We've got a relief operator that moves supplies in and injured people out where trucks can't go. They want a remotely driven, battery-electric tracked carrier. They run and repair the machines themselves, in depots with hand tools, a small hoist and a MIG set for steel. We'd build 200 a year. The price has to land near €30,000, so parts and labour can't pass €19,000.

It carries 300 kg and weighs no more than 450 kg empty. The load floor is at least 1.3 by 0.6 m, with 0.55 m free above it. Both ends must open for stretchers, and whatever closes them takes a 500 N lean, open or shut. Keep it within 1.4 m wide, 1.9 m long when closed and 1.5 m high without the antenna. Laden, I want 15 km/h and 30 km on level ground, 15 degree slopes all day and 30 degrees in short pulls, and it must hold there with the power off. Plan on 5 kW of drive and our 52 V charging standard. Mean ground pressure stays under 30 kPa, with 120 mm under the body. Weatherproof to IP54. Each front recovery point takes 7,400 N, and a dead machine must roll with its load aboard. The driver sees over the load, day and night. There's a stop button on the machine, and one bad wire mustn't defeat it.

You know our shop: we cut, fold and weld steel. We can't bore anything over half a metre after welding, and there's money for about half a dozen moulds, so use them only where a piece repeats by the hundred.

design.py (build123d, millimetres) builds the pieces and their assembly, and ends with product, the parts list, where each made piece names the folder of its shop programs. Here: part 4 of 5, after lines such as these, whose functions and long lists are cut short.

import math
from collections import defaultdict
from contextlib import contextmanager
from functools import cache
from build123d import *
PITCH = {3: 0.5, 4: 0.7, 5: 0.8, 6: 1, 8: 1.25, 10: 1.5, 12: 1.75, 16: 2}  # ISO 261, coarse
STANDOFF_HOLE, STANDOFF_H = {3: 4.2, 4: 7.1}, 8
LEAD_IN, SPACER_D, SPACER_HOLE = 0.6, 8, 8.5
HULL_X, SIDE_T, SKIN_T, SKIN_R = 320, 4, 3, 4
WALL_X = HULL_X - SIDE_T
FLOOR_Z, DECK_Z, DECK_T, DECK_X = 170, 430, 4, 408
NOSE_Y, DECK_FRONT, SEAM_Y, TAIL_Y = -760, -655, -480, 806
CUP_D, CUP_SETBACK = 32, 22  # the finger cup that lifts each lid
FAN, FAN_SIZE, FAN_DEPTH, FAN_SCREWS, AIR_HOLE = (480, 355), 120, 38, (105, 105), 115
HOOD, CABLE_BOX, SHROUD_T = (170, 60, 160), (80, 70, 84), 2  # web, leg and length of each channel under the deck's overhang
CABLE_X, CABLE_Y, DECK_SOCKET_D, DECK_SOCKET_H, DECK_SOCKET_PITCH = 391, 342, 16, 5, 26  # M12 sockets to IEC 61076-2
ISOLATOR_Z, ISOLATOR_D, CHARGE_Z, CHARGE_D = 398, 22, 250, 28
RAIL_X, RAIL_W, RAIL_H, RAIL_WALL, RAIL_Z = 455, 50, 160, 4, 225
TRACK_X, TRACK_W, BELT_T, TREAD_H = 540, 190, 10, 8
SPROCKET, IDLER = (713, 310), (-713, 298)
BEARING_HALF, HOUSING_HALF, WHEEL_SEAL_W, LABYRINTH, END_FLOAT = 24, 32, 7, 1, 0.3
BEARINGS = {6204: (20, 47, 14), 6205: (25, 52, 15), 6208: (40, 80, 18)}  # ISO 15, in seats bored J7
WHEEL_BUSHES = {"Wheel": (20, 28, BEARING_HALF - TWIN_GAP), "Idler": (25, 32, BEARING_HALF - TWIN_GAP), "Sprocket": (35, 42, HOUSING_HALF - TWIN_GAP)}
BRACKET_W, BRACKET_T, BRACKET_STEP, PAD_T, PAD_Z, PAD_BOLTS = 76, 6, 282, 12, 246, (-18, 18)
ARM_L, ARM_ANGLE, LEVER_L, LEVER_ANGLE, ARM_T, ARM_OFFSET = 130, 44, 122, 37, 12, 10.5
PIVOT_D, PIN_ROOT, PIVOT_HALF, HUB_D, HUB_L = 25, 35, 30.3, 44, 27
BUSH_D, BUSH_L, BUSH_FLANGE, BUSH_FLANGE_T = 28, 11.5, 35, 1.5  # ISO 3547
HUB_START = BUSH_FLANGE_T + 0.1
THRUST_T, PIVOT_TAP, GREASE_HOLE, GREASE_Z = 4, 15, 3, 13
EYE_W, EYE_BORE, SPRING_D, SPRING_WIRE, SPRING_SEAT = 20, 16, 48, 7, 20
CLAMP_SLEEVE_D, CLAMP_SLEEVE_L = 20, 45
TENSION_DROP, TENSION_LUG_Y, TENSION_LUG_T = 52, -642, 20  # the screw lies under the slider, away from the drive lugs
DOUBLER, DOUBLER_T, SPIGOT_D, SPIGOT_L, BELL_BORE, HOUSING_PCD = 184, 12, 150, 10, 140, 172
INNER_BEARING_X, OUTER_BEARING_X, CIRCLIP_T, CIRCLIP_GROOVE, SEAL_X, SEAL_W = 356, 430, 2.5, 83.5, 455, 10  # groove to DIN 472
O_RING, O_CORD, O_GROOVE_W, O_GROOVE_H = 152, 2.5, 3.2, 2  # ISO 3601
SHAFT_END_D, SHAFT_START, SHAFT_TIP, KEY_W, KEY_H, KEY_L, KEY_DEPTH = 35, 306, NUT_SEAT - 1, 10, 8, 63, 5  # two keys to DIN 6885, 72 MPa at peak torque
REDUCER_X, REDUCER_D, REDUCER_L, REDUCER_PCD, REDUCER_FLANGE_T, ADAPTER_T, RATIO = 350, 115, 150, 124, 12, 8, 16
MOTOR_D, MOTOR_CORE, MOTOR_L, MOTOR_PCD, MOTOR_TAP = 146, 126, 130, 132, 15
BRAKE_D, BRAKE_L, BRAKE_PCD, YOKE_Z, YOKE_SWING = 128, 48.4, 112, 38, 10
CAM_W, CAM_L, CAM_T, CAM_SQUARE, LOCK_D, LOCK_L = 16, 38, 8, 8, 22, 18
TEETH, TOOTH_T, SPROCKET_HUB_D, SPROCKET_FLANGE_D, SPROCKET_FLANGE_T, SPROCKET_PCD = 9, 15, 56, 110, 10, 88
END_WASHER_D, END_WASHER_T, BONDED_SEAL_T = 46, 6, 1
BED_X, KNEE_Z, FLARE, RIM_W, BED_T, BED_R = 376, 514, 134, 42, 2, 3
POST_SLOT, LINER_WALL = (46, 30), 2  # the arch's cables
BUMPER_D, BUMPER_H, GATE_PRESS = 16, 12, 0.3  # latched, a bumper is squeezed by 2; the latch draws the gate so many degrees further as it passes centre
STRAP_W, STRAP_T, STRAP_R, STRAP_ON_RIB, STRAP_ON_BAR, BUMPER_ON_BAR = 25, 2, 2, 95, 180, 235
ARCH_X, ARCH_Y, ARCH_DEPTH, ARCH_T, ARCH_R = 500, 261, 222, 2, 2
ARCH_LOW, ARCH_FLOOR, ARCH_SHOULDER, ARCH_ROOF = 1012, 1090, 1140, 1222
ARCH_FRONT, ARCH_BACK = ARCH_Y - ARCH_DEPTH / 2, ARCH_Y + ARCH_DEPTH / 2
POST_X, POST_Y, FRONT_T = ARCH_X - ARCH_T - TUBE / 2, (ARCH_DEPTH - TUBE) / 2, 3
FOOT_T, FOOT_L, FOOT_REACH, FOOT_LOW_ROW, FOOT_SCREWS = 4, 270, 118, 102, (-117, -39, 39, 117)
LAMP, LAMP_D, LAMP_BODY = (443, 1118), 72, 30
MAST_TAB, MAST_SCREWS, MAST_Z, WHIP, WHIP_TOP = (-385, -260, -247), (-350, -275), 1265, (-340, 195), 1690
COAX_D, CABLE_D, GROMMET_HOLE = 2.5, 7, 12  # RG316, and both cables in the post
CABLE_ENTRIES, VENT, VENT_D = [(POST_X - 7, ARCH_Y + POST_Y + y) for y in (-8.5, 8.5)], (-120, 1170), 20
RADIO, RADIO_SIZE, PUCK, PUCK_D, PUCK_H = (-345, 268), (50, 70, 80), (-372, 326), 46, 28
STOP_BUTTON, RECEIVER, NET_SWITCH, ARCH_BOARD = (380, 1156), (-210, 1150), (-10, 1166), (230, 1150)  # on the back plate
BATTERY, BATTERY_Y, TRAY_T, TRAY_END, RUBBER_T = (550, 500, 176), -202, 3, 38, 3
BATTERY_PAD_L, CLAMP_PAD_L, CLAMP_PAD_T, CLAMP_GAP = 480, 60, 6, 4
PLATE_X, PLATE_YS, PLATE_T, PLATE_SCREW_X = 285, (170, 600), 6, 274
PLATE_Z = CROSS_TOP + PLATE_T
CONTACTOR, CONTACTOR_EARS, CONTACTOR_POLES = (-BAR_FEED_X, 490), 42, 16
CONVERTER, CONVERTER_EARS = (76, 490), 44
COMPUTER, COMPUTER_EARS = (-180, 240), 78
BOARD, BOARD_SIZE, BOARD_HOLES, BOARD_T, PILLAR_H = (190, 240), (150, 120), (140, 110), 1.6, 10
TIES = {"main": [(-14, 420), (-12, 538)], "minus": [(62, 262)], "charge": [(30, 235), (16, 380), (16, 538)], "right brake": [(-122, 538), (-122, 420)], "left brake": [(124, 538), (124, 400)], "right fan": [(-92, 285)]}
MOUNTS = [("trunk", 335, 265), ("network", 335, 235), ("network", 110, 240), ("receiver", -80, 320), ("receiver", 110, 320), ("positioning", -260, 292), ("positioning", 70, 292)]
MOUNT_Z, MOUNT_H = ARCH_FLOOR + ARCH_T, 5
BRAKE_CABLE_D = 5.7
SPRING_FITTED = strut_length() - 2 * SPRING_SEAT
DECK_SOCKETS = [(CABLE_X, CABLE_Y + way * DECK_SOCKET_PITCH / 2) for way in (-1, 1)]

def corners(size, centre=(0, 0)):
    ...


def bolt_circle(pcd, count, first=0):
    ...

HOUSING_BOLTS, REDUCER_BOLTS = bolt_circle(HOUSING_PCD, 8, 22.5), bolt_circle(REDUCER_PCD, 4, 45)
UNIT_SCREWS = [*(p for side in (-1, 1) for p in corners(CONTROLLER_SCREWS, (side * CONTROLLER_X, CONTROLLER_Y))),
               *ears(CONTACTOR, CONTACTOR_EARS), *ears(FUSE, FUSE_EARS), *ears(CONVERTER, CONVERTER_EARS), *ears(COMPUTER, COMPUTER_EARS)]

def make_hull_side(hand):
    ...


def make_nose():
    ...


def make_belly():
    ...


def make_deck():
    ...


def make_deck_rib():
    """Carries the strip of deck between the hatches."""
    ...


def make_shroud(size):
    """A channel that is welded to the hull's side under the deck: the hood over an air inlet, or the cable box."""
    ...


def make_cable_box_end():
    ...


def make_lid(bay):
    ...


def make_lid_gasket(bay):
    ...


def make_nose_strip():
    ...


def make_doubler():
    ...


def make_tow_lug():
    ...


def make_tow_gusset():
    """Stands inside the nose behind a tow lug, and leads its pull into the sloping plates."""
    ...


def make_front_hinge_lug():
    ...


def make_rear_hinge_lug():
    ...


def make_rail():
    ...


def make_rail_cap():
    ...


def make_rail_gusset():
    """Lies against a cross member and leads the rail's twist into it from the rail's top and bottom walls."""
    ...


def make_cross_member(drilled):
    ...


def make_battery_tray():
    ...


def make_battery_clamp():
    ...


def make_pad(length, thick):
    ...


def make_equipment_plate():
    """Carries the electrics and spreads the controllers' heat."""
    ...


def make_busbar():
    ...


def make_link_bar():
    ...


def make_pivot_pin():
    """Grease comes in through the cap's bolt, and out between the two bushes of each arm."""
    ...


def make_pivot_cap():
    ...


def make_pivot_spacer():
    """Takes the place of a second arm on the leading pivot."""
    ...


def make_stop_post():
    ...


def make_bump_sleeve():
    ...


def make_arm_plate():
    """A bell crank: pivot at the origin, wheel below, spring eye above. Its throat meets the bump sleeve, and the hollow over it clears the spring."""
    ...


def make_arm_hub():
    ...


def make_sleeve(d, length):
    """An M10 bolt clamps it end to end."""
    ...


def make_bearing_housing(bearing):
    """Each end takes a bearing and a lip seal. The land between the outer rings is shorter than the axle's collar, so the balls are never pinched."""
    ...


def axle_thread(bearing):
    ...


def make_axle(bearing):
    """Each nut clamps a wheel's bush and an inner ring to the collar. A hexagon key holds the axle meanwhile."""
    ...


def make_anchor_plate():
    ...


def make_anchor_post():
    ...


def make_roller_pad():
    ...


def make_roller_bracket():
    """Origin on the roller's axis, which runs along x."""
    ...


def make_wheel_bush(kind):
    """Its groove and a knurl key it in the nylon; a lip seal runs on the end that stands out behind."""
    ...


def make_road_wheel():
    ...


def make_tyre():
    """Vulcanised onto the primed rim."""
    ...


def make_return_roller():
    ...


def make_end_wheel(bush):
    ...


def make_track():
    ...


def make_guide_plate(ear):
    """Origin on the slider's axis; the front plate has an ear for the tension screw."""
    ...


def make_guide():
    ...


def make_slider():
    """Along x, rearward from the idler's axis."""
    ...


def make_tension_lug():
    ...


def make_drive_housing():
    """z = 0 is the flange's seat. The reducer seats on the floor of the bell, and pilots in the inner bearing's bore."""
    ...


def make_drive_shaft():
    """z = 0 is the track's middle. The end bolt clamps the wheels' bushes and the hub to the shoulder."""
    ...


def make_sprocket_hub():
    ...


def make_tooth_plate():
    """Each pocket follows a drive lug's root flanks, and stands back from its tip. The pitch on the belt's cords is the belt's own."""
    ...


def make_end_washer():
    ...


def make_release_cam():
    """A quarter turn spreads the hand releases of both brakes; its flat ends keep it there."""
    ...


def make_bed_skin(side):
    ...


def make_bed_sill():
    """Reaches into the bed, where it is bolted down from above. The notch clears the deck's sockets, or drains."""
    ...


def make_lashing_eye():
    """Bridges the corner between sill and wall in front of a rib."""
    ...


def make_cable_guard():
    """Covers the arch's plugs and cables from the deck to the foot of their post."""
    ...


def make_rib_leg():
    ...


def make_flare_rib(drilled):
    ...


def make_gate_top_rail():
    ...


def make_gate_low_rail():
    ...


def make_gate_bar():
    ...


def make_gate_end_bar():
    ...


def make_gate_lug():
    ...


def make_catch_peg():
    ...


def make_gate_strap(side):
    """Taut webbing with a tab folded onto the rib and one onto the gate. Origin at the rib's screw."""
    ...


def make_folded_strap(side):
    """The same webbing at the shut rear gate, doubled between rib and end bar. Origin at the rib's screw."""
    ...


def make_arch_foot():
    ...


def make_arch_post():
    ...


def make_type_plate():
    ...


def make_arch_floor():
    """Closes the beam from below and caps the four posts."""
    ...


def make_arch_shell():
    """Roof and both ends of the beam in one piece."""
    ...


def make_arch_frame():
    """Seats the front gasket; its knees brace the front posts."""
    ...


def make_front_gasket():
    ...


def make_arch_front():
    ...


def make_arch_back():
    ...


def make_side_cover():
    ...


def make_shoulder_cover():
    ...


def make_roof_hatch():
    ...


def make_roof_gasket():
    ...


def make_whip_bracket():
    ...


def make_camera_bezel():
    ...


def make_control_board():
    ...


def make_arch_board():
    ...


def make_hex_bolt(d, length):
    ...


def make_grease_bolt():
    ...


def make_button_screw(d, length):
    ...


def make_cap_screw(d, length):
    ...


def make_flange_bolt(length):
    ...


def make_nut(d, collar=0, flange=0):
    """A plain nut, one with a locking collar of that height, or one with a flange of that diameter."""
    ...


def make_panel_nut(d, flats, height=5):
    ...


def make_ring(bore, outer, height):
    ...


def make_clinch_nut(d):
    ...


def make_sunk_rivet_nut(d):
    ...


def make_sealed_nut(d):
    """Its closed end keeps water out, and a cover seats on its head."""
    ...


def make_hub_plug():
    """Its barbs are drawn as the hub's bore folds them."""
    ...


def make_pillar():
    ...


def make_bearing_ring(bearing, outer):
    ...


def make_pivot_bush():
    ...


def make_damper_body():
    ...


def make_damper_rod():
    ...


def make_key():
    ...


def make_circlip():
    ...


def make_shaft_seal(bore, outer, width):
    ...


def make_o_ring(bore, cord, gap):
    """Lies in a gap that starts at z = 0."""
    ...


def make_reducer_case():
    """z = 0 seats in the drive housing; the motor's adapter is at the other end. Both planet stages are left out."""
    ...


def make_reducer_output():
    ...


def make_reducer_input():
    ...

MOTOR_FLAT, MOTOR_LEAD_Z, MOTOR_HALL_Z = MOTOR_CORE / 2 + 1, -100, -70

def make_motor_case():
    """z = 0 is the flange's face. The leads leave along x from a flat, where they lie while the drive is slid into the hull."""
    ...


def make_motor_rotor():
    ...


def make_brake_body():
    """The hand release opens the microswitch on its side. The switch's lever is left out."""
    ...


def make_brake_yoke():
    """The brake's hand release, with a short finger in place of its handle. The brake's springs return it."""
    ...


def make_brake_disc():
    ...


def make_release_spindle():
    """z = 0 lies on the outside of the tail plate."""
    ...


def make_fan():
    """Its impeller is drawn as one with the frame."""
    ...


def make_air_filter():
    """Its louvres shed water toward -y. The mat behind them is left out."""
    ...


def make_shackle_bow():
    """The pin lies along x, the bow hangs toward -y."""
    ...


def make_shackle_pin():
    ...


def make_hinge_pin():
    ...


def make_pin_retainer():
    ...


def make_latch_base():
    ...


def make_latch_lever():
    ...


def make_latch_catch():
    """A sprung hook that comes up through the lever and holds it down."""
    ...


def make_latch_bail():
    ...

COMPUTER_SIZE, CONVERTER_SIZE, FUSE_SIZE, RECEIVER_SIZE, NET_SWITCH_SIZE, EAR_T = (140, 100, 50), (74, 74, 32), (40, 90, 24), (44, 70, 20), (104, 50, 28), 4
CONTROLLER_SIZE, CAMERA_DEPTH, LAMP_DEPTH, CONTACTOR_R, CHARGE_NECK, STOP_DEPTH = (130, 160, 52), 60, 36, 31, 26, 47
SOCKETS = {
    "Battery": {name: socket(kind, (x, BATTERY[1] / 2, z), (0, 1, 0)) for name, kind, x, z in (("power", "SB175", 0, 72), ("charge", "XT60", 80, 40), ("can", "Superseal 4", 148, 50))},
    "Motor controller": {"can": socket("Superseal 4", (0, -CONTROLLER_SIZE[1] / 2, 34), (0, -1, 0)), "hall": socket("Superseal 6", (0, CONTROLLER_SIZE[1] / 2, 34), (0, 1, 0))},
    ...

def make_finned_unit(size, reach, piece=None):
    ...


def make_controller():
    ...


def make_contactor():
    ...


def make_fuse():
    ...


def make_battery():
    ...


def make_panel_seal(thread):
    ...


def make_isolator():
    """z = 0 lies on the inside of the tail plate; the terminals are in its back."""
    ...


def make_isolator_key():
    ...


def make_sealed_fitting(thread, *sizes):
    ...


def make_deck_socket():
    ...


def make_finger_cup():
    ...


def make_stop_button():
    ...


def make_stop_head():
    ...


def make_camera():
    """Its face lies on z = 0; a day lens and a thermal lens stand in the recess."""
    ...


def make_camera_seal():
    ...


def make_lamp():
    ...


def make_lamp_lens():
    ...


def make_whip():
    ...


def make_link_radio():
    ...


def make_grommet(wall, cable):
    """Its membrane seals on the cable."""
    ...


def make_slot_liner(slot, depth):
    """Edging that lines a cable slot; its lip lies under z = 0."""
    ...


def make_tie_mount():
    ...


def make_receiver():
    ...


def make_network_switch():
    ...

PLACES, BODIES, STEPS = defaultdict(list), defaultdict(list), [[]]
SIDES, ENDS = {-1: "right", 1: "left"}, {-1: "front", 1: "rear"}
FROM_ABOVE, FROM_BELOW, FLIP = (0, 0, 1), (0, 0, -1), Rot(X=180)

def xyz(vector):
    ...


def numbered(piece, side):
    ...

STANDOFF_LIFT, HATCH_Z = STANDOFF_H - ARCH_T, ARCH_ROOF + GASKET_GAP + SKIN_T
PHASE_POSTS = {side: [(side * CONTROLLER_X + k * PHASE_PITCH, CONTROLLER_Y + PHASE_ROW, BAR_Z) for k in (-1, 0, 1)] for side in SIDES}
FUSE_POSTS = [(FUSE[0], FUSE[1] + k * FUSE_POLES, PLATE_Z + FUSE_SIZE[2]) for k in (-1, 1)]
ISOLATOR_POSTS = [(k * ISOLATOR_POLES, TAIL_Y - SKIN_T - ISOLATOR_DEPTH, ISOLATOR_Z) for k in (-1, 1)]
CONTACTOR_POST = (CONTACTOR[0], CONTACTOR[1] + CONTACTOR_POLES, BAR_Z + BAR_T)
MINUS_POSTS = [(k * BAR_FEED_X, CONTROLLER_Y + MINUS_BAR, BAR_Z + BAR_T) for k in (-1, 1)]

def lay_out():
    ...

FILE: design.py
# ---------------------------------------------------------------- wiring
# 52 V, 105 A: battery > 130 A fuse > isolator > contactor > busbars > two controllers > three phase leads to each motor.
# 59 V, 25 A: charge socket > the pack's fused charge port, which is dead until its management finds a charger.
# 24 V, 7 A: converter, behind the isolator > control board > computer (2 A fuse), arch (2 A fuse), fans (3 A fuse) and SAFE (5 A fuse).
# Stop: the button's two contacts each hold in a force-guided relay, STOP_A from 24 V and STOP_B to ground, so no one short in the trunk holds both.
# The relays in series give SAFE, which feeds the contactor's coil, both brakes and the controllers' enable; the board reads their mirror contacts.
# The switches on both brakes' hand releases lie in series with STOP_B, so there is no SAFE while a brake is released by hand.
# A stop at top speed ends the field weakening, and the motors then charge the busbars to 95 V: controllers and converter bear 120 V.
# Each motor's Hall sensors and thermistor go to its controller. CAN links the boards, controllers, battery, computer and both receivers.
# Camera and link radio take power and data from the network switch; the whip feeds the control receiver. The arch unplugs at two sockets in the deck.
# Two fans blow 180 m3/h of filtered air over controllers and motors and out at the tail: 1.1 kW of losses warm it by 18 K. The battery lies ahead of that stream.

TRUNK_NETS = ["ARCH_24V", "GND", "LAMP", "STOP_A", "CANH", "CANL", "STOP_B"]
YOKE_NETS = ["YOKE_R", "YOKE_L", "STOP_B"]  # from the relay's coil through the right brake's switch and the left one's
FORE, AFT, LEFT, RIGHT = (0, -1, 0), (0, 1, 0), (1, 0, 0), (-1, 0, 0)
# Free lengths from end or hold to the next
CUT = {
    "Battery": [38, 109, 165, 135], "Fuse to isolator": [130, 122, 370], "Isolator to contactor": [310], "Charge": [195, 155, 165, 250],
    "Converter plus": [180], "Converter minus": [260], "Converter output": [260], "Contactor coil": [340], "Battery CAN": [165], "Computer": [325],
    "Right phase U": [225], "Right phase V": [205], "Right phase W": [190], "Right Hall sensors": [155], "Right brake": [170, 125, 360], "Right controller": [400], "Right fan": [335, 390],
    "Left phase U": [190], "Left phase V": [205], "Left phase W": [225], "Left Hall sensors": [155], "Left brake": [170, 150, 185], "Left controller": [105], "Left fan": [185],
    "Trunk": [305], "Network": [635], "Arch trunk": [670, 205, 150], "Arch network": [665, 260, 235, 180],
    "Stop button": [170], "Switch supply": [230], "Receiver": [115, 200, 125], "Link radio": [365], "Positioning": [200, 340, 195], "Aerial": [270],
    "Camera": [180], "Lamp": [315],
}


def lead(on, at, out, by="lead", **more):
    return {"on": on, "by": by, "at": xyz(at), "out": xyz(out), **more}


def ring(on, d, at, out, stud=FROM_ABOVE):
    return lead(on, at, out, f"ring M{d}", row=xyz(stud))


def plug(piece, socket, copy=1, **more):
    kind, place = SOCKETS[piece][socket]
    mouth = Plane(PLACES[piece][copy - 1] * place)
    return lead(f"{piece}-{copy}", mouth.origin, mouth.z_dir, kind, row=xyz(mouth.x_dir), keyed="numbered sleeve", **more)


def header(board, reference, **more):
    return {"board": f"{board} board-1", "ref": reference, "keyed": "numbered sleeve", **more}


def tie(name, d):
    return [{"tie": "Equipment plate-1", "at": [*spot, PLATE_Z + d / 2 + 0.2], "along": xyz(AFT)} for spot in TIES[name]]


def mount(name, d):
    return [{"tie": f"Tie mount-{k + 1}", "at": [x, y, MOUNT_Z + MOUNT_H + d / 2 + 0.2], "along": xyz(LEFT)} for k, (held, x, y) in enumerate(MOUNTS) if held == name]


def wires(size, amps, **colours):
    """Loose wires from pin to like pin; each keyword is a colour and gives its net."""
    return {"wires": [[net, f"a.{pin}", f"b.{pin}", f"{size} {colour}", 0.05 if "CAN" in net else amps] for pin, (colour, net) in enumerate(colours.items(), 1) if net]}


def cores(kind, d, amps, **colours):
    listed = [[net, str(pin), str(pin), colour, current] for pin, ((colour, net), current) in enumerate(zip(colours.items(), amps), 1)]
    return {"cables": [{"kind": kind, "d": d, "from": "a", "to": "b", **({"cores": listed} if listed else {"amps": amps[0]})}]}


def can_lead(supply, amps):
    return wires("AWG22", amps, red=supply, black="GND", yellow="CANH", green="CANL")


def harness(name, after, start, way, end, content):
    """One run between two ends; the way lists points and holds."""
    lengths, holds = iter(CUT[name]), {}
    via = ["a", next(lengths)]
    for step in way:
        if isinstance(step, dict):
            holds[f"hold{len(holds) + 1}"] = step
            via += [f"hold{len(holds)}", next(lengths)]
        else:
            via.append(xyz(step))
    cover = {"cover": "twisted"} if len(content.get("wires", ())) > 1 else {}
    return {"name": name, "after": after, "ends": {"a": start, "b": end}, "holds": holds, "runs": [{"via": via + ["b"], **cover}], **content}


def power_harnesses(after):
    heavy, (trunk, plus, down, up) = "25 mm2 silicone", CUT["Battery"]
    yield {"name": "Battery", "after": after,
           "ends": {"pack": plug("Battery", "power"), "plus": ring("Main fuse-1", 8, FUSE_POSTS[0], FORE), "minus": ring("Bolt M8x16-6", 8, MINUS_POSTS[1], FORE)},
           "holds": {"fork": {"at": [0, 140, 313], "along": xyz(AFT)}, "tie": tie("minus", 8.9)[0]},
           "runs": [["pack", trunk, "fork"], ["fork", plus, "plus"], ["fork", down, "tie", up, "minus"]],
           "wires": [["BATTERY", "pack.1", "plus.1", f"{heavy} red", 105], ["0V", "pack.2", "minus.1", f"{heavy} black", 105]]}
    yield harness("Fuse to isolator", after, ring("Main fuse-1", 8, FUSE_POSTS[1], AFT), [*tie("main", 8.9), (10, 605, 300), (75, 650, 385), (88, 715, 399)], ring("Isolator-1", 8, ISOLATOR_POSTS[1], LEFT, FORE), wires(heavy, 105, red="FUSED"))
    yield harness("Isolator to contactor", after, ring("Isolator-1", 8, ISOLATOR_POSTS[0], RIGHT, FORE), [(-88, 715, 399), (-80, 630, 375)], ring("Contactor-1", 8, CONTACTOR_POST, AFT), wires(heavy, 105, red="SWITCHED"))
    yield harness("Charge", after, plug("Battery", "charge"), tie("charge", 9.2), lead("Charge socket-1", (0, TAIL_Y - CHARGE_NECK, CHARGE_Z), FORE, "solder", pitch=8), wires("AWG12 silicone", 25, red="CHARGE", black="0V"))
    for name, x, way, end, colours in (("plus", -20, [(35, 436, 270), (10, 470, 296), (-20, 502, 308)], ring("Contactor-1", 8, CONTACTOR_POST, LEFT), {"red": "SWITCHED"}),
                                       ("minus", -8, [(60, 380, 275), (10, 335, 290), (-55, 335, 306)], ring("Bolt M8x16-5", 8, MINUS_POSTS[0], FORE), {"black": "0V"})):
        yield harness(f"Converter {name}", after, converter_lead(x), way, end, wires("AWG16", 4, **colours))
    yield harness("Converter output", after, converter_lead(15), [(100, 370, 272), (140, 310, 300), (190, 288, 300)], header("Control", "J1"), wires("AWG16", 7, red="+24V", black="GND"))
    yield harness("Contactor coil", after, lead("Contactor-1", (CONTACTOR[0], CONTACTOR[1] - CONTACTOR_R, PLATE_Z + 24), FORE), [(-50, 400, 268), (50, 345, 268), (110, 295, 292), (143, 279, 294)], header("Control", "J2"), wires("AWG20", 0.25, red="SAFE", black="CONTACTOR"))
    yield harness("Battery CAN", after, plug("Battery", "can"), [(148, 140, 296), (149, 190, 298)], header("Control", "J7"), can_lead(None, 0.05))
    yield harness("Computer", after, plug("Computer", "power"), [(-115, 160, 264), (20, 172, 256), (85, 200, 290), (120, 209, 294)], header("Control", "J8"), can_lead("COMPUTER_24V", 0.85))


def converter_lead(x):
    return lead("Converter-1", (CONVERTER[0] + x, CONVERTER[1] - CONVERTER_SIZE[1] / 2, PLATE_Z + 12), FORE)


def drive_harnesses(side, after):
    hand, copy, box = SIDES[side].title(), 1 if side < 0 else 2, SPROCKET[0] - MOTOR_FLAT
    motor, flange = numbered("Motor case", side), REDUCER_X - REDUCER_L
    for k, (phase, colour) in enumerate(zip("UVW", ("yellow", "green", "blue"))):
        yield harness(f"{hand} phase {phase}", after, lead(motor, (side * (flange + MOTOR_LEAD_Z) + 12 * (k - 1), box, SPROCKET[1]), FORE), [],
                      ring(f"Motor controller-{copy}", 6, PHASE_POSTS[side][k], AFT), wires("16 mm2 silicone", 65, **{colour: f"{phase}_{hand[0]}"}))
    yield harness(f"{hand} Hall sensors", after, lead(motor, (side * (flange + MOTOR_HALL_Z), box, SPROCKET[1] - 14), FORE), [], plug("Motor controller", "hall", copy),
                  cores("6x0.34 screened cable", 6.4, [0.02] * 6, red="HALL_5V", black="HALL_0V", yellow="HALL_U", green="HALL_V", blue="HALL_W", white="THERMISTOR"))
    way = [(-70, 335, 264), (40, 315, 280), (100, 285, 302), (122, 277, 296)] if side < 0 else [(135, 335, 280), (162, 292, 302)]
    yield harness(f"{hand} brake", after, lead(numbered("Brake body", side), (side * (flange - MOTOR_L - 30), SPROCKET[0] - BRAKE_D / 2, SPROCKET[1]), FORE), [*tie(f"{SIDES[side]} brake", BRAKE_CABLE_D), *way],
                  header("Control", f"J{2 + copy}"), cores("4x0.5 cable", BRAKE_CABLE_D, [1.25, 1.25, 0.03, 0.03], brown="SAFE", blue=f"BRAKE_{hand[0]}", black=YOKE_NETS[copy - 1], grey=YOKE_NETS[copy]))
    way = [(-190, 305, 290), (-120, 275, 304), (40, 240, 296), (115, 229, 296)] if side < 0 else [(220, 300, 292), (243, 280, 294)]
    yield harness(f"{hand} controller", after, plug("Motor controller", "can", copy), way, header("Control", f"J{4 + copy}"), can_lead("SAFE", 0.05))
    way = [(-285, 350, 312), (-200, 322, 312), (-110, 318, 290), *tie("right fan", 5), (-50, 200, 290), (60, 230, 310), (140, 285, 306)] if side < 0 else [(290, 350, 312), (250, 300, 304)]
    yield harness(f"{hand} fan", after, lead(numbered("Fan", side), (side * (WALL_X - FAN_DEPTH / 2), FAN[0] - FAN_SIZE / 2, FAN[1] - 40), FORE), way,
                  header("Control", f"J{9 + copy}"), cores("2x0.5 cable", 5, [0.85] * 2, brown="FAN_24V", blue="FAN"))


def up_the_post(k):
    """From a deck socket, under the guard, up the left rear post and through the beam's floor."""
    (x, y), foot = CABLE_ENTRIES[k], KNEE_Z + POST_X - BED_X
    slot = (y + ARCH_Y + POST_Y) / 2
    return [(CABLE_X + 6, DECK_SOCKETS[k][1], KNEE_Z - 4), (POST_X - 22, slot, foot - 42), (POST_X - 2, slot, foot + 10), {"by": f"Cable grommet-{k + 1}", "at": [x, y, ARCH_FLOOR + ARCH_T + 1.5], "along": xyz(FROM_ABOVE)}]


def deck_socket(k):
    """A deck socket's own lead in the cable box, and the plug on it."""
    copy, spot = f"{('Trunk', 'Network')[k]} socket-1", DECK_SOCKETS[k]
    return lead(copy, (*spot, DECK_Z - 12), FROM_BELOW), lead(copy, (*spot, DECK_Z + DECK_SOCKET_H), FROM_ABOVE, "M12 8", keyed="A and X coding")


def arch_harnesses(after):
    network = cores("Cat6 outdoor cable", CABLE_D, [0.01])
    patch = cores("Cat6 patch cable", 5.5, [0.3])
    trunk = cores("7x0.34 screened cable", CABLE_D, [1.4, 0.9, 0.5, 0.03, 0.05, 0.05, 0.03], **dict(zip(("red", "black", "white", "brown", "yellow", "green", "grey"), TRUNK_NETS)))
    (trunk_lead, trunk_plug), (network_lead, network_plug) = deck_socket(0), deck_socket(1)
    yield harness("Trunk", "Battery-1", header("Control", "J9"), [(228, 268, 330), (275, 320, 374), (350, DECK_SOCKETS[0][1], 374)], trunk_lead, trunk)
    yield harness("Network", "Battery-1", plug("Computer", "network"), [(-112, 342, 290), (-50, 352, 335), (200, 355, 365), (350, DECK_SOCKETS[1][1], 376)], network_lead, network)
    yield harness("Arch trunk", after, trunk_plug, [*up_the_post(0), (450, 325, 1136), (400, 280, 1120), *mount("trunk", CABLE_D), (270, 285, 1116)], header("Arch", "J1", fitted_in_place=True), trunk)
    yield harness("Arch network", after, network_plug, [*up_the_post(1), (462, 335, 1146), (440, 280, 1138), (390, 242, 1110), *mount("network", CABLE_D), (20, 255, 1135)],
                  plug("Network switch", "port 4", fitted_in_place=True), network)
    contacts = {str(pin): [x, ARCH_BACK + ARCH_T - STOP_DEPTH, z] for pin, (x, z) in enumerate(corners((7, 7), STOP_BUTTON), 1)}
    yield harness("Stop button", after, lead("Stop button-1", (STOP_BUTTON[0], ARCH_BACK + ARCH_T - STOP_DEPTH, STOP_BUTTON[1]), FORE, "ferrule", pins=contacts), [(360, 298, 1160), (280, 310, 1164)],
                  header("Arch", "J6"), wires("AWG22", 0.03, red="ARCH_24V", brown="STOP_A", grey="STOP_B", black="GND"))
    yield harness("Switch supply", after, plug("Network switch", "power"), [(50, 308, 1172), (195, 318, 1182)], header("Arch", "J3"), wires("AWG20", 0.75, red="ARCH_24V", black="GND"))
    yield harness("Receiver", after, plug("Receiver", "can"), [*mount("receiver", 3.8), (175, 312, 1125)], header("Arch", "J5"), can_lead("ARCH_24V", 0.1))
    yield harness("Link radio", "@roof hatch", lead("Link radio-1", (*RADIO, HATCH_Z - 12), FROM_BELOW), [(-320, 268, 1172), (-90, 270, 1166)], plug("Network switch", "port 1"), patch)
    yield harness("Positioning", "@roof hatch", lead("Positioning receiver-1", (*PUCK, HATCH_Z - 12), FROM_BELOW), [(-355, 310, 1135), *mount("positioning", 5.3), (180, 292, 1150)], header("Arch", "J4"),
                  cores("4x0.25 screened cable", 5.3, [0.05] * 4, red="ARCH_24V", black="GND", yellow="CANH", green="CANL"))
    yield harness("Aerial", "@roof hatch", plug("Receiver", "aerial", fitted_in_place=True), [(-300, 335, 1145), (-335, 235, 1150), (*WHIP, HATCH_Z - 25), (*WHIP, HATCH_Z)], lead("Whip-1", (*WHIP, MAST_Z - 11), FROM_BELOW, "SMA"), cores("RG316 coax", COAX_D, [0.01]))
    yield harness("Camera", after, plug("Network switch", "port 2"), [(22, 278, 1130)], plug("Camera", "network"), patch)
    yield harness("Lamp", after, header("Arch", "J2"), [(255, 280, 1175), (350, 250, 1170), (425, 235, 1135)], plug("Lamp", "power"), cores("2x0.5 cable", 5, [0.5] * 2, brown="ARCH_24V", blue="LAMP"))


def harnesses():
    return [*power_harnesses("Battery-1"), *(h for side in SIDES for h in drive_harnesses(side, "Battery-1")), *arch_harnesses("Stop button nut-1")]


# ---------------------------------------------------------------- the product

OLIVE, GEAR, NYLON, RUBBER = "#494e48 paint", "#3b3e3d paint", "#303234 plastic", "black rubber"
TINNED = "zinc steel"
REDUCER = "two-stage planetary reducer 16:1, 115 x 150, 260 N m, 416 N m peak, 7200 rpm, hollow output with spline 35 x 12 x 2.5"
MOTOR = "enclosed brushless motor 48 V 2.5 kW with interior magnets, 10 N m to 2400 rpm, 7200 rpm at most, 20 N m peak, with Hall sensors and thermistor"
BRAKE = "spring-applied brake 16 N m, 24 V 30 W, bore 20, 128 x 48.4, with hand release and its monitoring contact, 1 NC"
RELEASE_LOCK = "quarter-turn lock M22 x 18 with hexagon 13 and square 8, IP65"
DAMPER = "coil-over damper, 152 between eyes when extended, stroke 53, bushed eyes 16 x 20, with its spring of 59 N/mm, free length 115"
SHACKLE = "bow shackle 2 t with screw pin 16"
LOCK_PIN = "wire-lock pin 8 x 68 with spring clip"
LATCH = "over-centre gate latch 150 long with wire bail and sprung safety catch, painted steel, 2500 N"
ISOLATOR = "battery isolator switch 60 V 200 A, IP67"
CHARGE_SOCKET = "charge socket 2 pole 60 V 30 A with cap, IP67"
STOP = "emergency stop button 22 mm, 40 mm head, twist release, 2 NC positive opening, IP67"
LINK_RADIO = "digital link radio with antenna, PoE 8 W"
GNSS = "satellite positioning receiver 24 V 1 W with CAN"
ANTENNA = "whip antenna 425 mm with coax lead"
HEADLAMP = "flush LED lamp 24 V 12 W, IP67"
CAMERA_UNIT = "day and thermal network camera, PoE 6 W, IP67, with its face seal"
TRUNK_SOCKET = "circular connector M12 A, 8 pins, panel, front mount, 30 V, 2 A, IP67, with lead"
NETWORK_SOCKET = "circular connector M12 X, 8 pins, panel, front mount, IP67, with Cat6 lead"
VENT_PLUG = "membrane vent plug M20 x 1.5, IP68"
FINGER_CUP = "watertight flush finger pull M32 x 1.5"
SEALED = " 2RS C3"
PATCH = " with locking patch"  # DIN 267-27; it seals the thread too
AXIS = [(0, 0)]
STRIDE, RIDGE = 200, 10  # degrees: of a sprocket from one bogie to the next, and of an arm on a ridge


def thread(outside, d, start, end, pitch=None):
    return {"male": outside, "d": d, "pitch": pitch or PITCH[d], "from": xyz(start), "to": xyz(end)}


def male(d, start, end, pitch=None):
    return thread(True, d, (0, 0, start), (0, 0, end), pitch)


def tapped(d, spots, start, end, pitch=None):
    return [thread(False, d, (*p, start), (*p, end), pitch) for p in spots]


def made(folder, material, finish, **more):
    return {"folder": folder, "material": material, "finish": finish, **more}


def bought(name, material=None, finish=None, grams=None, **more):
    return {key: value for key, value in {"bought": name, "material": material, "finish": finish, "grams": grams, **more}.items() if value}


def driving(step):
    """A stretch of the run: both sprockets turn on, and a ridge lifts the next leading wheel of each side."""
    move = {}
    for hand in SIDES.values():
        move[f"{hand} sprocket"] = STRIDE * (step + 1)
        for k, arm in enumerate(("leading arm", "front scissor", "middle scissor", "rear scissor")):
            move[f"{hand} {arm}"] = RIDGE * (k == step)
    return {"move": move, "seconds": 0.7, "steady": True}


if __name__ == "__main__":
    lay_out()
    assembly = Compound(children=[
        *[place * make_belly() for place in PLACES["Belly"]],  # Belly
        *[place * make_nose() for place in PLACES["Nose"]],  # Nose
        *[place * make_hull_side(-1) for place in PLACES["Right hull side"]],  # Right hull side
        *[place * make_hull_side(1) for place in PLACES["Left hull side"]],  # Left hull side
        *[place * make_deck() for place in PLACES["Deck"]],  # Deck
        *[place * make_deck_rib() for place in PLACES["Deck rib"]],  # Deck rib
        *[place * make_shroud(HOOD) for place in PLACES["Inlet hood"]],  # Inlet hood
        *[place * make_shroud(CABLE_BOX) for place in PLACES["Cable box"]],  # Cable box
        *[place * make_cable_box_end() for place in PLACES["Cable box end"]],  # Cable box end
        *[place * make_tow_gusset() for place in PLACES["Tow gusset"]],  # Tow gusset
        *[place * make_cross_member(False) for place in PLACES["Front cross member"]],  # Front cross member
        *[place * make_cross_member(True) for place in PLACES["Rear cross member"]],  # Rear cross member
        *[place * make_battery_tray() for place in PLACES["Battery tray"]],  # Battery tray
        *[place * make_tow_lug() for place in PLACES["Tow lug"]],  # Tow lug
        *[place * make_front_hinge_lug() for place in PLACES["Front hinge lug"]],  # Front hinge lug
        *[place * make_rear_hinge_lug() for place in PLACES["Rear hinge lug"]],  # Rear hinge lug
        *[place * make_doubler() for place in PLACES["Doubler"]],  # Doubler
        *[place * make_rail() for place in PLACES["Rail"]],  # Rail
        *[place * make_rail_cap() for place in PLACES["Rail cap"]],  # Rail cap
        *[place * make_rail_gusset() for place in PLACES["Rail gusset"]],  # Rail gusset
        *[place * make_pivot_pin() for place in PLACES["Pivot pin"]],  # Pivot pin
        *[place * make_stop_post() for place in PLACES["Stop post"]],  # Stop post
        *[place * make_roller_pad() for place in PLACES["Roller pad"]],  # Roller pad
        *[place * make_anchor_plate() for place in PLACES["Anchor plate"]],  # Anchor plate
        *[place * make_anchor_post() for place in PLACES["Anchor post"]],  # Anchor post
        *[place * make_guide_plate(False) for place in PLACES["Rear guide plate"]],  # Rear guide plate
        *[place * make_guide_plate(True) for place in PLACES["Front guide plate"]],  # Front guide plate
        *[place * make_guide() for place in PLACES["Guide"]],  # Guide
        *[place * make_lid("front") for place in PLACES["Front lid"]],  # Front lid
        *[place * make_lid("rear") for place in PLACES["Rear lid"]],  # Rear lid
        *[place * make_lid_gasket("front") for place in PLACES["Front lid gasket"]],  # Front lid gasket
        *[place * make_lid_gasket("rear") for place in PLACES["Rear lid gasket"]],  # Rear lid gasket
        *[place * make_nose_strip() for place in PLACES["Nose strip"]],  # Nose strip
        *[place * make_battery_clamp() for place in PLACES["Battery clamp"]],  # Battery clamp
        *[place * make_pad(BATTERY_PAD_L, RUBBER_T) for place in PLACES["Battery pad"]],  # Battery pad
        *[place * make_pad(CLAMP_PAD_L, CLAMP_PAD_T) for place in PLACES["Clamp pad"]],  # Clamp pad
        *[place * make_equipment_plate() for place in PLACES["Equipment plate"]],  # Equipment plate
        *[place * make_busbar() for place in PLACES["Busbar"]],  # Busbar
        *[place * make_link_bar() for place in PLACES["Link bar"]],  # Link bar
        *[place * make_control_board() for place in PLACES["Control board"]],  # Control board
        *[place * make_arch_board() for place in PLACES["Arch board"]],  # Arch board
        *[place * make_arm_plate() for place in PLACES["Arm plate"]],  # Arm plate
        *[place * make_arm_hub() for place in PLACES["Arm hub"]],  # Arm hub
        *[place * make_bearing_housing(6204) for place in PLACES["Wheel housing"]],  # Wheel housing
        *[place * make_bearing_housing(6205) for place in PLACES["Idler housing"]],  # Idler housing
        *[place * make_axle(6204) for place in PLACES["Wheel axle"]],  # Wheel axle
        *[place * make_axle(6205) for place in PLACES["Idler axle"]],  # Idler axle
        *[place * make_pivot_cap() for place in PLACES["Pivot cap"]],  # Pivot cap
        *[place * make_pivot_spacer() for place in PLACES["Pivot spacer"]],  # Pivot spacer
        *[place * make_bump_sleeve() for place in PLACES["Bump sleeve"]],  # Bump sleeve
        *[place * make_sleeve(EYE_BORE - 0.05, 2 * ARM_OFFSET) for place in PLACES["Eye sleeve"]],  # Eye sleeve
        *[place * make_sleeve(CLAMP_SLEEVE_D, CLAMP_SLEEVE_L) for place in PLACES["Clamp sleeve"]],  # Clamp sleeve
        *[place * make_road_wheel() for place in PLACES["Road wheel"]],  # Road wheel
        *[place * make_tyre() for place in PLACES["Tyre"]],  # Tyre
        *[place * make_return_roller() for place in PLACES["Return roller"]],  # Return roller
        *[place * make_end_wheel("Idler") for place in PLACES["Idler wheel"]],  # Idler wheel
        *[place * make_end_wheel("Sprocket") for place in PLACES["Sprocket wheel"]],  # Sprocket wheel
        *[place * make_wheel_bush("Wheel") for place in PLACES["Wheel bush"]],  # Wheel bush
        *[place * make_wheel_bush("Idler") for place in PLACES["Idler bush"]],  # Idler bush
        *[place * make_wheel_bush("Sprocket") for place in PLACES["Sprocket bush"]],  # Sprocket bush
        *[place * make_roller_bracket() for place in PLACES["Roller bracket"]],  # Roller bracket
        *[place * make_slider() for place in PLACES["Slider"]],  # Slider
        *[place * make_tension_lug() for place in PLACES["Tension lug"]],  # Tension lug
        *[place * make_drive_housing() for place in PLACES["Drive housing"]],  # Drive housing
        *[place * make_drive_shaft() for place in PLACES["Drive shaft"]],  # Drive shaft
        *[place * make_sprocket_hub() for place in PLACES["Sprocket hub"]],  # Sprocket hub
        *[place * make_tooth_plate() for place in PLACES["Tooth plate"]],  # Tooth plate
        *[place * make_end_washer() for place in PLACES["End washer"]],  # End washer
        *[place * make_release_cam() for place in PLACES["Release cam"]],  # Release cam
        *[place * make_bed_skin(-1) for place in PLACES["Right bed skin"]],  # Right bed skin
        *[place * make_bed_skin(1) for place in PLACES["Left bed skin"]],  # Left bed skin
        *[place * make_bed_sill() for place in PLACES["Bed sill"]],  # Bed sill
        *[place * make_lashing_eye() for place in PLACES["Lashing eye"]],  # Lashing eye
        *[place * make_cable_guard() for place in PLACES["Cable guard"]],  # Cable guard
        *[place * make_rib_leg() for place in PLACES["Rib leg"]],  # Rib leg
        *[place * make_flare_rib(False) for place in PLACES["Flare rib"]],  # Flare rib
        *[place * make_flare_rib(True) for place in PLACES["Strap rib"]],  # Strap rib
        *[place * make_gate_top_rail() for place in PLACES["Gate top rail"]],  # Gate top rail
        *[place * make_gate_low_rail() for place in PLACES["Gate low rail"]],  # Gate low rail
        *[place * make_gate_bar() for place in PLACES["Gate bar"]],  # Gate bar
        *[place * make_gate_end_bar() for place in PLACES["Gate end bar"]],  # Gate end bar
        *[place * make_gate_lug() for place in PLACES["Gate lug"]],  # Gate lug
        *[place * make_catch_peg() for place in PLACES["Catch peg"]],  # Catch peg
        *[place * make_folded_strap(-1) for place in PLACES["Right rear strap"]],  # Right rear strap
        *[place * make_folded_strap(1) for place in PLACES["Left rear strap"]],  # Left rear strap
        *[place * make_ring(0, BUMPER_D, BUMPER_H) for place in PLACES["Gate bumper"]],  # Gate bumper
        *[place * make_gate_strap(-1) for place in PLACES["Right front strap"]],  # Right front strap
        *[place * make_gate_strap(1) for place in PLACES["Left front strap"]],  # Left front strap
        *[place * make_arch_foot() for place in PLACES["Arch foot"]],  # Arch foot
        *[place * make_arch_post() for place in PLACES["Arch post"]],  # Arch post
        *[place * make_type_plate() for place in PLACES["Type plate"]],  # Type plate
        *[place * make_arch_floor() for place in PLACES["Arch floor"]],  # Arch floor
        *[place * make_arch_shell() for place in PLACES["Arch shell"]],  # Arch shell
        *[place * make_arch_frame() for place in PLACES["Arch frame"]],  # Arch frame
        *[place * make_arch_back() for place in PLACES["Arch back"]],  # Arch back
        *[place * make_arch_front() for place in PLACES["Arch front"]],  # Arch front
        *[place * make_front_gasket() for place in PLACES["Front gasket"]],  # Front gasket
        *[place * make_side_cover() for place in PLACES["Side cover"]],  # Side cover
        *[place * make_shoulder_cover() for place in PLACES["Shoulder cover"]],  # Shoulder cover
        *[place * make_roof_hatch() for place in PLACES["Roof hatch"]],  # Roof hatch
        *[place * make_roof_gasket() for place in PLACES["Roof gasket"]],  # Roof gasket
        *[place * make_whip_bracket() for place in PLACES["Whip bracket"]],  # Whip bracket
        *[place * make_camera_bezel() for place in PLACES["Camera bezel"]],  # Camera bezel
        *[place * make_track() for place in PLACES["Track"]],  # Track
        *[place * make_reducer_case() for place in PLACES["Reducer case"]],  # Reducer case
        *[place * make_reducer_output() for place in PLACES["Reducer output"]],  # Reducer output
        *[place * make_reducer_input() for place in PLACES["Reducer input"]],  # Reducer input
        *[place * make_motor_case() for place in PLACES["Motor case"]],  # Motor case
        *[place * make_motor_rotor() for place in PLACES["Motor rotor"]],  # Motor rotor
        *[place * make_brake_body() for place in PLACES["Brake body"]],  # Brake body
        *[place * make_brake_disc() for place in PLACES["Brake disc"]],  # Brake disc
        *[place * make_brake_yoke() for place in PLACES["Brake yoke"]],  # Brake yoke
        *[place * make_sealed_fitting(LOCK_D, LOCK_L - 0.1, 30, 5, 14.1) for place in PLACES["Release lock"]],  # Release lock
        *[place * make_release_spindle() for place in PLACES["Release spindle"]],  # Release spindle
        *[place * make_panel_nut(LOCK_D, 27) for place in PLACES["Release lock nut"]],  # Release lock nut
        *[place * make_fan() for place in PLACES["Fan"]],  # Fan
        *[place * make_air_filter() for place in PLACES["Air filter"]],  # Air filter
        *[place * make_bearing_ring(6204, True) for place in PLACES["Wheel bearing outer"]],  # Wheel bearing outer
        *[place * make_bearing_ring(6204, False) for place in PLACES["Wheel bearing inner"]],  # Wheel bearing inner
        *[place * make_bearing_ring(6205, True) for place in PLACES["Idler bearing outer"]],  # Idler bearing outer
        *[place * make_bearing_ring(6205, False) for place in PLACES["Idler bearing inner"]],  # Idler bearing inner
        *[place * make_bearing_ring(6208, True) for place in PLACES["Output bearing outer"]],  # Output bearing outer
        *[place * make_bearing_ring(6208, False) for place in PLACES["Output bearing inner"]],  # Output bearing inner
        *[place * make_circlip() for place in PLACES["Circlip"]],  # Circlip
        *[place * make_shaft_seal(*BEARINGS[6208][:2], SEAL_W) for place in PLACES["Shaft seal"]],  # Shaft seal
        *[place * make_shaft_seal(WHEEL_BUSHES["Wheel"][1], BEARINGS[6204][1], WHEEL_SEAL_W) for place in PLACES["Wheel seal"]],  # Wheel seal
        *[place * make_shaft_seal(WHEEL_BUSHES["Idler"][1], BEARINGS[6205][1], WHEEL_SEAL_W) for place in PLACES["Idler seal"]],  # Idler seal
        *[place * make_o_ring(O_RING, O_CORD, O_GROOVE_H) for place in PLACES["Flange seal"]],  # Flange seal
        *[place * make_o_ring(BUSH_FLANGE, 2, HUB_START) for place in PLACES["Pivot seal"]],  # Pivot seal
        *[place * make_o_ring(BUSH_FLANGE, 4, 2 * HUB_START) for place in PLACES["Middle pivot seal"]],  # Middle pivot seal
        *[place * make_ring(PIVOT_D, HUB_D, THRUST_T) for place in PLACES["Thrust washer"]],  # Thrust washer
        *[place * make_grease_bolt() for place in PLACES["Grease bolt"]],  # Grease bolt
        *[place * make_key() for place in PLACES["Key"]],  # Key
        *[place * make_pivot_bush() for place in PLACES["Pivot bush"]],  # Pivot bush
        *[place * make_damper_body() for place in PLACES["Damper body"]],  # Damper body
        *[place * make_damper_rod() for place in PLACES["Damper rod"]],  # Damper rod
        *[place * make_ring(SPRING_D - 2 * SPRING_WIRE, SPRING_D, SPRING_FITTED) for place in PLACES["Damper spring"]],  # Damper spring
        *[place * make_flange_bolt(45) for place in PLACES["Eye bolt"]],  # Eye bolt
        *[place * make_flange_bolt(35) for place in PLACES["Anchor bolt"]],  # Anchor bolt
        *[place * make_hub_plug() for place in PLACES["Hub plug"]],  # Hub plug
        *[place * make_ring(8.7, 14, BONDED_SEAL_T) for place in PLACES["Bonded seal"]],  # Bonded seal
        *[place * make_nut(12, collar=1.8, flange=26) for place in PLACES["Wheel nut"]],  # Wheel nut
        *[place * make_nut(16, collar=2.3, flange=34.5) for place in PLACES["Idler nut"]],  # Idler nut
        *[place * make_shackle_bow() for place in PLACES["Shackle bow"]],  # Shackle bow
        *[place * make_shackle_pin() for place in PLACES["Shackle pin"]],  # Shackle pin
        *[place * make_hinge_pin() for place in PLACES["Hinge pin"]],  # Hinge pin
        *[place * make_pin_retainer() for place in PLACES["Pin retainer"]],  # Pin retainer
        *[place * make_latch_base() for place in PLACES["Latch base"]],  # Latch base
        *[place * make_latch_lever() for place in PLACES["Latch lever"]],  # Latch lever
        *[place * make_latch_bail() for place in PLACES["Latch bail"]],  # Latch bail
        *[place * make_latch_catch() for place in PLACES["Latch catch"]],  # Latch catch
        *[place * make_finger_cup() for place in PLACES["Finger cup"]],  # Finger cup

        *[place * make_panel_nut(CUP_D, 36) for place in PLACES["Finger cup nut"]],  # Finger cup nut
        *[place * make_battery() for place in PLACES["Battery"]],  # Battery
        *[place * make_controller() for place in PLACES["Motor controller"]],  # Motor controller
        *[place * make_contactor() for place in PLACES["Contactor"]],  # Contactor
        *[place * make_fuse() for place in PLACES["Main fuse"]],  # Main fuse
        *[place * make_finned_unit(CONVERTER_SIZE, CONVERTER_EARS) for place in PLACES["Converter"]],  # Converter
        *[place * make_finned_unit(COMPUTER_SIZE, COMPUTER_EARS, "Computer") for place in PLACES["Computer"]],  # Computer
        *[place * make_isolator() for place in PLACES["Isolator"]],  # Isolator
        *[place * make_panel_nut(ISOLATOR_D, 28) for place in PLACES["Isolator nut"]],  # Isolator nut
        *[place * make_isolator_key() for place in PLACES["Isolator key"]],  # Isolator key
        *[place * make_sealed_fitting(CHARGE_D, CHARGE_NECK, 38, 16) for place in PLACES["Charge socket"]],  # Charge socket
        *[place * make_panel_nut(CHARGE_D, 36) for place in PLACES["Charge socket nut"]],  # Charge socket nut
        *[place * make_deck_socket() for place in PLACES["Trunk socket"]],  # Trunk socket
        *[place * make_panel_nut(DECK_SOCKET_D, 19, 3) for place in PLACES["Trunk socket nut"]],  # Trunk socket nut
        *[place * make_deck_socket() for place in PLACES["Network socket"]],  # Network socket
        *[place * make_panel_nut(DECK_SOCKET_D, 19, 3) for place in PLACES["Network socket nut"]],  # Network socket nut
        *[place * make_sealed_fitting(VENT_D, 12, 27, 8) for place in PLACES["Vent"]],  # Vent
        *[place * make_panel_nut(VENT_D, 26) for place in PLACES["Vent nut"]],  # Vent nut
        *[place * make_panel_seal(12) for place in PLACES["Panel seal M12"]],  # Panel seal M12
        *[place * make_panel_seal(16) for place in PLACES["Panel seal M16"]],  # Panel seal M16
        *[place * make_panel_seal(20) for place in PLACES["Panel seal M20"]],  # Panel seal M20
        *[place * make_panel_seal(22) for place in PLACES["Panel seal M22"]],  # Panel seal M22
        *[place * make_panel_seal(25) for place in PLACES["Panel seal M25"]],  # Panel seal M25
        *[place * make_panel_seal(28) for place in PLACES["Panel seal M28"]],  # Panel seal M28
        *[place * make_panel_seal(30) for place in PLACES["Panel seal M30"]],  # Panel seal M30
        *[place * make_panel_seal(32) for place in PLACES["Panel seal M32"]],  # Panel seal M32
        *[place * make_stop_button() for place in PLACES["Stop button"]],  # Stop button
        *[place * make_stop_head() for place in PLACES["Stop head"]],  # Stop head
        *[place * make_panel_nut(22, 28) for place in PLACES["Stop button nut"]],  # Stop button nut
        *[place * make_receiver() for place in PLACES["Receiver"]],  # Receiver
        *[place * make_network_switch() for place in PLACES["Network switch"]],  # Network switch
        *[place * make_link_radio() for place in PLACES["Link radio"]],  # Link radio
        *[place * make_panel_nut(25, 32) for place in PLACES["Link radio nut"]],  # Link radio nut
        *[place * make_sealed_fitting(12, 12, PUCK_D, PUCK_H) for place in PLACES["Positioning receiver"]],  # Positioning receiver
        *[place * make_panel_nut(12, 16) for place in PLACES["Positioning receiver nut"]],  # Positioning receiver nut
        *[place * make_whip() for place in PLACES["Whip"]],  # Whip
        *[place * make_panel_nut(16, 21) for place in PLACES["Whip nut"]],  # Whip nut
        *[place * make_grommet(SKIN_T, COAX_D) for place in PLACES["Grommet"]],  # Grommet
        *[place * make_grommet(ARCH_T, CABLE_D) for place in PLACES["Cable grommet"]],  # Cable grommet
        *[place * make_camera() for place in PLACES["Camera"]],  # Camera
        *[place * make_camera_seal() for place in PLACES["Camera seal"]],  # Camera seal
        *[place * make_lamp() for place in PLACES["Lamp"]],  # Lamp
        *[place * make_lamp_lens() for place in PLACES["Lamp lens"]],  # Lamp lens
        *[place * make_ring(LAMP_BODY, LAMP_BODY + 7, 5) for place in PLACES["Lamp nut"]],  # Lamp nut
        *[place * make_hex_bolt(16, 120) for place in PLACES["Tension screw"]],  # Tension screw
        *[place * make_hex_bolt(10, 16) for place in PLACES["Bolt M10x16"]],  # Bolt M10x16
        *[place * make_hex_bolt(10, 20) for place in PLACES["Bolt M10x20"]],  # Bolt M10x20
        *[place * make_hex_bolt(10, 25) for place in PLACES["Bolt M10x25"]],  # Bolt M10x25
        *[place * make_hex_bolt(10, 60) for place in PLACES["Bolt M10x60"]],  # Bolt M10x60
        *[place * make_hex_bolt(8, 16) for place in PLACES["Bolt M8x16"]],  # Bolt M8x16
        *[place * make_hex_bolt(8, 20) for place in PLACES["Bolt M8x20"]],  # Bolt M8x20
        *[place * make_hex_bolt(6, 12) for place in PLACES["Bolt M6x12"]],  # Bolt M6x12
        *[place * make_cap_screw(3, 6) for place in PLACES["Cap screw M3x6"]],  # Cap screw M3x6
        *[place * make_cap_screw(4, 50) for place in PLACES["Cap screw M4x50"]],  # Cap screw M4x50
        *[place * make_cap_screw(6, 60) for place in PLACES["Cap screw M6x60"]],  # Cap screw M6x60
        *[place * make_cap_screw(8, 20) for place in PLACES["Cap screw M8x20"]],  # Cap screw M8x20
        *[place * make_button_screw(4, 10) for place in PLACES["Button screw M4x10"]],  # Button screw M4x10
        *[place * make_button_screw(5, 8) for place in PLACES["Button screw M5x8"]],  # Button screw M5x8
        *[place * make_button_screw(5, 10) for place in PLACES["Button screw M5x10"]],  # Button screw M5x10
        *[place * make_button_screw(5, 12) for place in PLACES["Button screw M5x12"]],  # Button screw M5x12
        *[place * make_button_screw(5, 16) for place in PLACES["Button screw M5x16"]],  # Button screw M5x16
        *[place * make_button_screw(6, 12) for place in PLACES["Button screw M6x12"]],  # Button screw M6x12
        *[place * make_button_screw(6, 16) for place in PLACES["Button screw M6x16"]],  # Button screw M6x16
        *[place * make_button_screw(6, 20) for place in PLACES["Button screw M6x20"]],  # Button screw M6x20
        *[place * make_nut(6, collar=1.8) for place in PLACES["Lock nut M6"]],  # Lock nut M6
        *[place * make_nut(10, collar=3) for place in PLACES["Lock nut M10"]],  # Lock nut M10
        *[place * make_nut(16, collar=4.8) for place in PLACES["Lock nut M16"]],  # Lock nut M16
        *[place * make_panel_nut(10, 17, 8) for place in PLACES["Weld nut"]],  # Weld nut
        *[place * make_panel_nut(8, 14, 6.5) for place in PLACES["Weld nut M8"]],  # Weld nut M8
        *[place * make_nut(8, flange=17.9) for place in PLACES["Flange nut M8"]],  # Flange nut M8
        *[place * make_clinch_nut(5) for place in PLACES["Clinch nut M5"]],  # Clinch nut M5
        *[place * make_clinch_nut(6) for place in PLACES["Clinch nut M6"]],  # Clinch nut M6
        *[place * make_sunk_rivet_nut(5) for place in PLACES["Rivet nut M5"]],  # Rivet nut M5
        *[place * make_sunk_rivet_nut(6) for place in PLACES["Rivet nut M6"]],  # Rivet nut M6
        *[place * make_sealed_nut(6) for place in PLACES["Lid nut"]],  # Lid nut
        *[place * make_sealed_nut(5) for place in PLACES["Sealed nut M5"]],  # Sealed nut M5
        *[place * make_ring(3, STANDOFF_HOLE[3], STANDOFF_H) for place in PLACES["Standoff M3"]],  # Standoff M3
        *[place * make_ring(4, STANDOFF_HOLE[4], STANDOFF_H) for place in PLACES["Standoff M4"]],  # Standoff M4
        *[place * make_tie_mount() for place in PLACES["Tie mount"]],  # Tie mount
        *[place * make_slot_liner(POST_SLOT, BED_T + FOOT_T) for place in PLACES["Post slot liner"]],  # Post slot liner
        *[place * make_ring(5.3, SPACER_D, STRAP_T) for place in PLACES["Spacer bush"]],  # Spacer bush
        *[place * make_ring(5.3, 15, 1) for place in PLACES["Large washer"]],  # Large washer
        *[place * make_pillar() for place in PLACES["Pillar"]],  # Pillar
    ])

    product = {
        "name": "Tracked carrier robot",
        "yearly": 200,
        "pieces": {
            "Belly": made("belly", "mild steel S235", OLIVE),
            "Nose": made("nose", "mild steel S235", OLIVE),
            "Right hull side": made("right_hull_side", "mild steel S235", OLIVE),
            "Left hull side": made("left_hull_side", "mild steel S235", OLIVE),
            "Deck": made("deck", "mild steel S235", OLIVE),
            "Deck rib": made("deck_rib", "mild steel S235", OLIVE),
            "Inlet hood": made("inlet_hood", "mild steel S235", OLIVE),
            "Cable box": made("cable_box", "mild steel S235", OLIVE),
            "Cable box end": made("cable_box_end", "mild steel S235", OLIVE),
            "Tow gusset": made("tow_gusset", "mild steel S235", OLIVE),
            "Front cross member": made("front_cross_member", "structural steel S355", OLIVE),
            "Rear cross member": made("rear_cross_member", "structural steel S355", OLIVE),
            "Battery tray": made("battery_tray", "mild steel S235", OLIVE),
            "Tow lug": made("tow_lug", "structural steel S355", OLIVE),
            "Front hinge lug": made("front_hinge_lug", "mild steel S235", OLIVE),
            "Rear hinge lug": made("rear_hinge_lug", "mild steel S235", OLIVE),
            "Doubler": made("doubler", "mild steel S235", OLIVE, threads=tapped(8, HOUSING_BOLTS, DOUBLER_T, 0)),
            "Rail": made("rail", "structural steel S355", OLIVE),
            "Rail cap": made("rail_cap", "mild steel S235", OLIVE),
            "Rail gusset": made("rail_gusset", "mild steel S235", OLIVE),
            "Pivot pin": made("pivot_pin", "alloy steel 42CrMo4", OLIVE, threads=tapped(10, AXIS, PIVOT_HALF, PIVOT_HALF - PIVOT_TAP)),
            "Stop post": made("stop_post", "structural steel S355", OLIVE),
            "Roller pad": made("roller_pad", "mild steel S235", OLIVE, threads=tapped(10, [(x, 0) for x in PAD_BOLTS], PAD_T, 0)),
            "Anchor plate": made("anchor_plate", "structural steel S355", OLIVE),
            "Anchor post": made("anchor_post", "structural steel S355", OLIVE, threads=tapped(10, AXIS, TRACK_X - ARM_OFFSET - RAIL_X, TRACK_X - ARM_OFFSET - RAIL_X - 20)),
            "Rear guide plate": made("rear_guide_plate", "structural steel S355", OLIVE),
            "Front guide plate": made("front_guide_plate", "structural steel S355", OLIVE),
            "Guide": made("guide", "structural steel S355", OLIVE),
            "Front lid": made("front_lid", "aluminium 5052-H32", OLIVE),
            "Rear lid": made("rear_lid", "aluminium 5052-H32", OLIVE),
            "Front lid gasket": made("front_lid_gasket", "foam", RUBBER),
            "Rear lid gasket": made("rear_lid_gasket", "foam", RUBBER),
            "Nose strip": made("nose_strip", "aluminium 5052-H32", OLIVE),
            "Battery clamp": made("battery_clamp", "mild steel S235", "zinc steel"),
            "Battery pad": made("battery_pad", "rubber EPDM", RUBBER),
            "Clamp pad": made("clamp_pad", "foam", RUBBER),
            "Equipment plate": made("equipment_plate", "aluminium 5052-H32", "aluminium", threads=tapped(5, UNIT_SCREWS, PLATE_T, 0) + tapped(3, corners(BOARD_HOLES, BOARD), PLATE_T, 0)),
            "Busbar": made("busbar", "copper", TINNED),
            "Link bar": made("link_bar", "copper", TINNED),
            "Control board": made("control_board", "FR4", "green plastic"),
            "Arch board": made("arch_board", "FR4", "green plastic"),
            "Arm plate": made("arm_plate", "structural steel S355", GEAR),
            "Arm hub": made("arm_hub", "structural steel S355", GEAR),
            "Wheel housing": made("wheel_housing", "structural steel S355", GEAR),
            "Idler housing": made("idler_housing", "structural steel S355", GEAR),
            "Wheel axle": made("wheel_axle", "steel C45", "zinc steel", threads=[male(12, *(way * z for z in axle_thread(6204))) for way in (-1, 1)]),
            "Idler axle": made("idler_axle", "steel C45", "zinc steel", threads=[male(16, *(way * z for z in axle_thread(6205))) for way in (-1, 1)]),
            "Pivot cap": made("pivot_cap", "structural steel S355", GEAR),
            "Pivot spacer": made("pivot_spacer", "acetal (POM)", NYLON),
            "Bump sleeve": made("bump_sleeve", "TPU", RUBBER),
            "Eye sleeve": made("eye_sleeve", "steel C45", "zinc steel"),
            "Clamp sleeve": made("clamp_sleeve", "steel C45", "zinc steel"),
            "Road wheel": made("road_wheel", "PA6-GF30", NYLON),
            "Tyre": made("tyre", "rubber NR", RUBBER),
            "Return roller": made("return_roller", "PA6-GF30", NYLON),
            "Idler wheel": made("idler_wheel", "PA6-GF30", NYLON),
            "Sprocket wheel": made("sprocket_wheel", "PA6-GF30", NYLON),
            "Wheel bush": made("wheel_bush", "stainless steel 303", "steel"),
            "Idler bush": made("idler_bush", "stainless steel 303", "steel"),
            "Sprocket bush": made("sprocket_bush", "stainless steel 303", "steel"),
            "Roller bracket": made("roller_bracket", "mild steel S235", OLIVE),
            "Slider": made("slider", "structural steel S355", GEAR),
            "Tension lug": made("tension_lug", "structural steel S355", GEAR, threads=tapped(16, AXIS, TENSION_LUG_T, 0)),
            "Drive housing": made("drive_housing", "structural steel S355", OLIVE),
            "Drive shaft": made("drive_shaft", "alloy steel 42CrMo4", "steel", threads=tapped(10, AXIS, SHAFT_TIP, SHAFT_TIP - 20)),
            "Sprocket hub": made("sprocket_hub", "steel C45", GEAR, threads=tapped(10, bolt_circle(SPROCKET_PCD, 6), SPROCKET_FLANGE_T / 2, -SPROCKET_FLANGE_T / 2)),
            "Tooth plate": made("tooth_plate", "structural steel S355", GEAR),
            "End washer": made("end_washer", "mild steel S235", "zinc steel"),
            "Release cam": made("release_cam", "structural steel S355", "zinc steel"),
            "Right bed skin": made("right_bed_skin", "mild steel S235", OLIVE),
            "Left bed skin": made("left_bed_skin", "mild steel S235", OLIVE),
            "Bed sill": made("bed_sill", "mild steel S235", OLIVE),
            "Lashing eye": made("lashing_eye", "structural steel S355", OLIVE),
            "Cable guard": made("cable_guard", "mild steel S235", OLIVE),
            "Rib leg": made("rib_leg", "mild steel S235", OLIVE),
            "Flare rib": made("flare_rib", "mild steel S235", OLIVE),
            "Strap rib": made("strap_rib", "mild steel S235", OLIVE),
            "Gate top rail": made("gate_top_rail", "mild steel S235", OLIVE),
            "Gate low rail": made("gate_low_rail", "mild steel S235", OLIVE),
            "Gate bar": made("gate_bar", "mild steel S235", OLIVE),
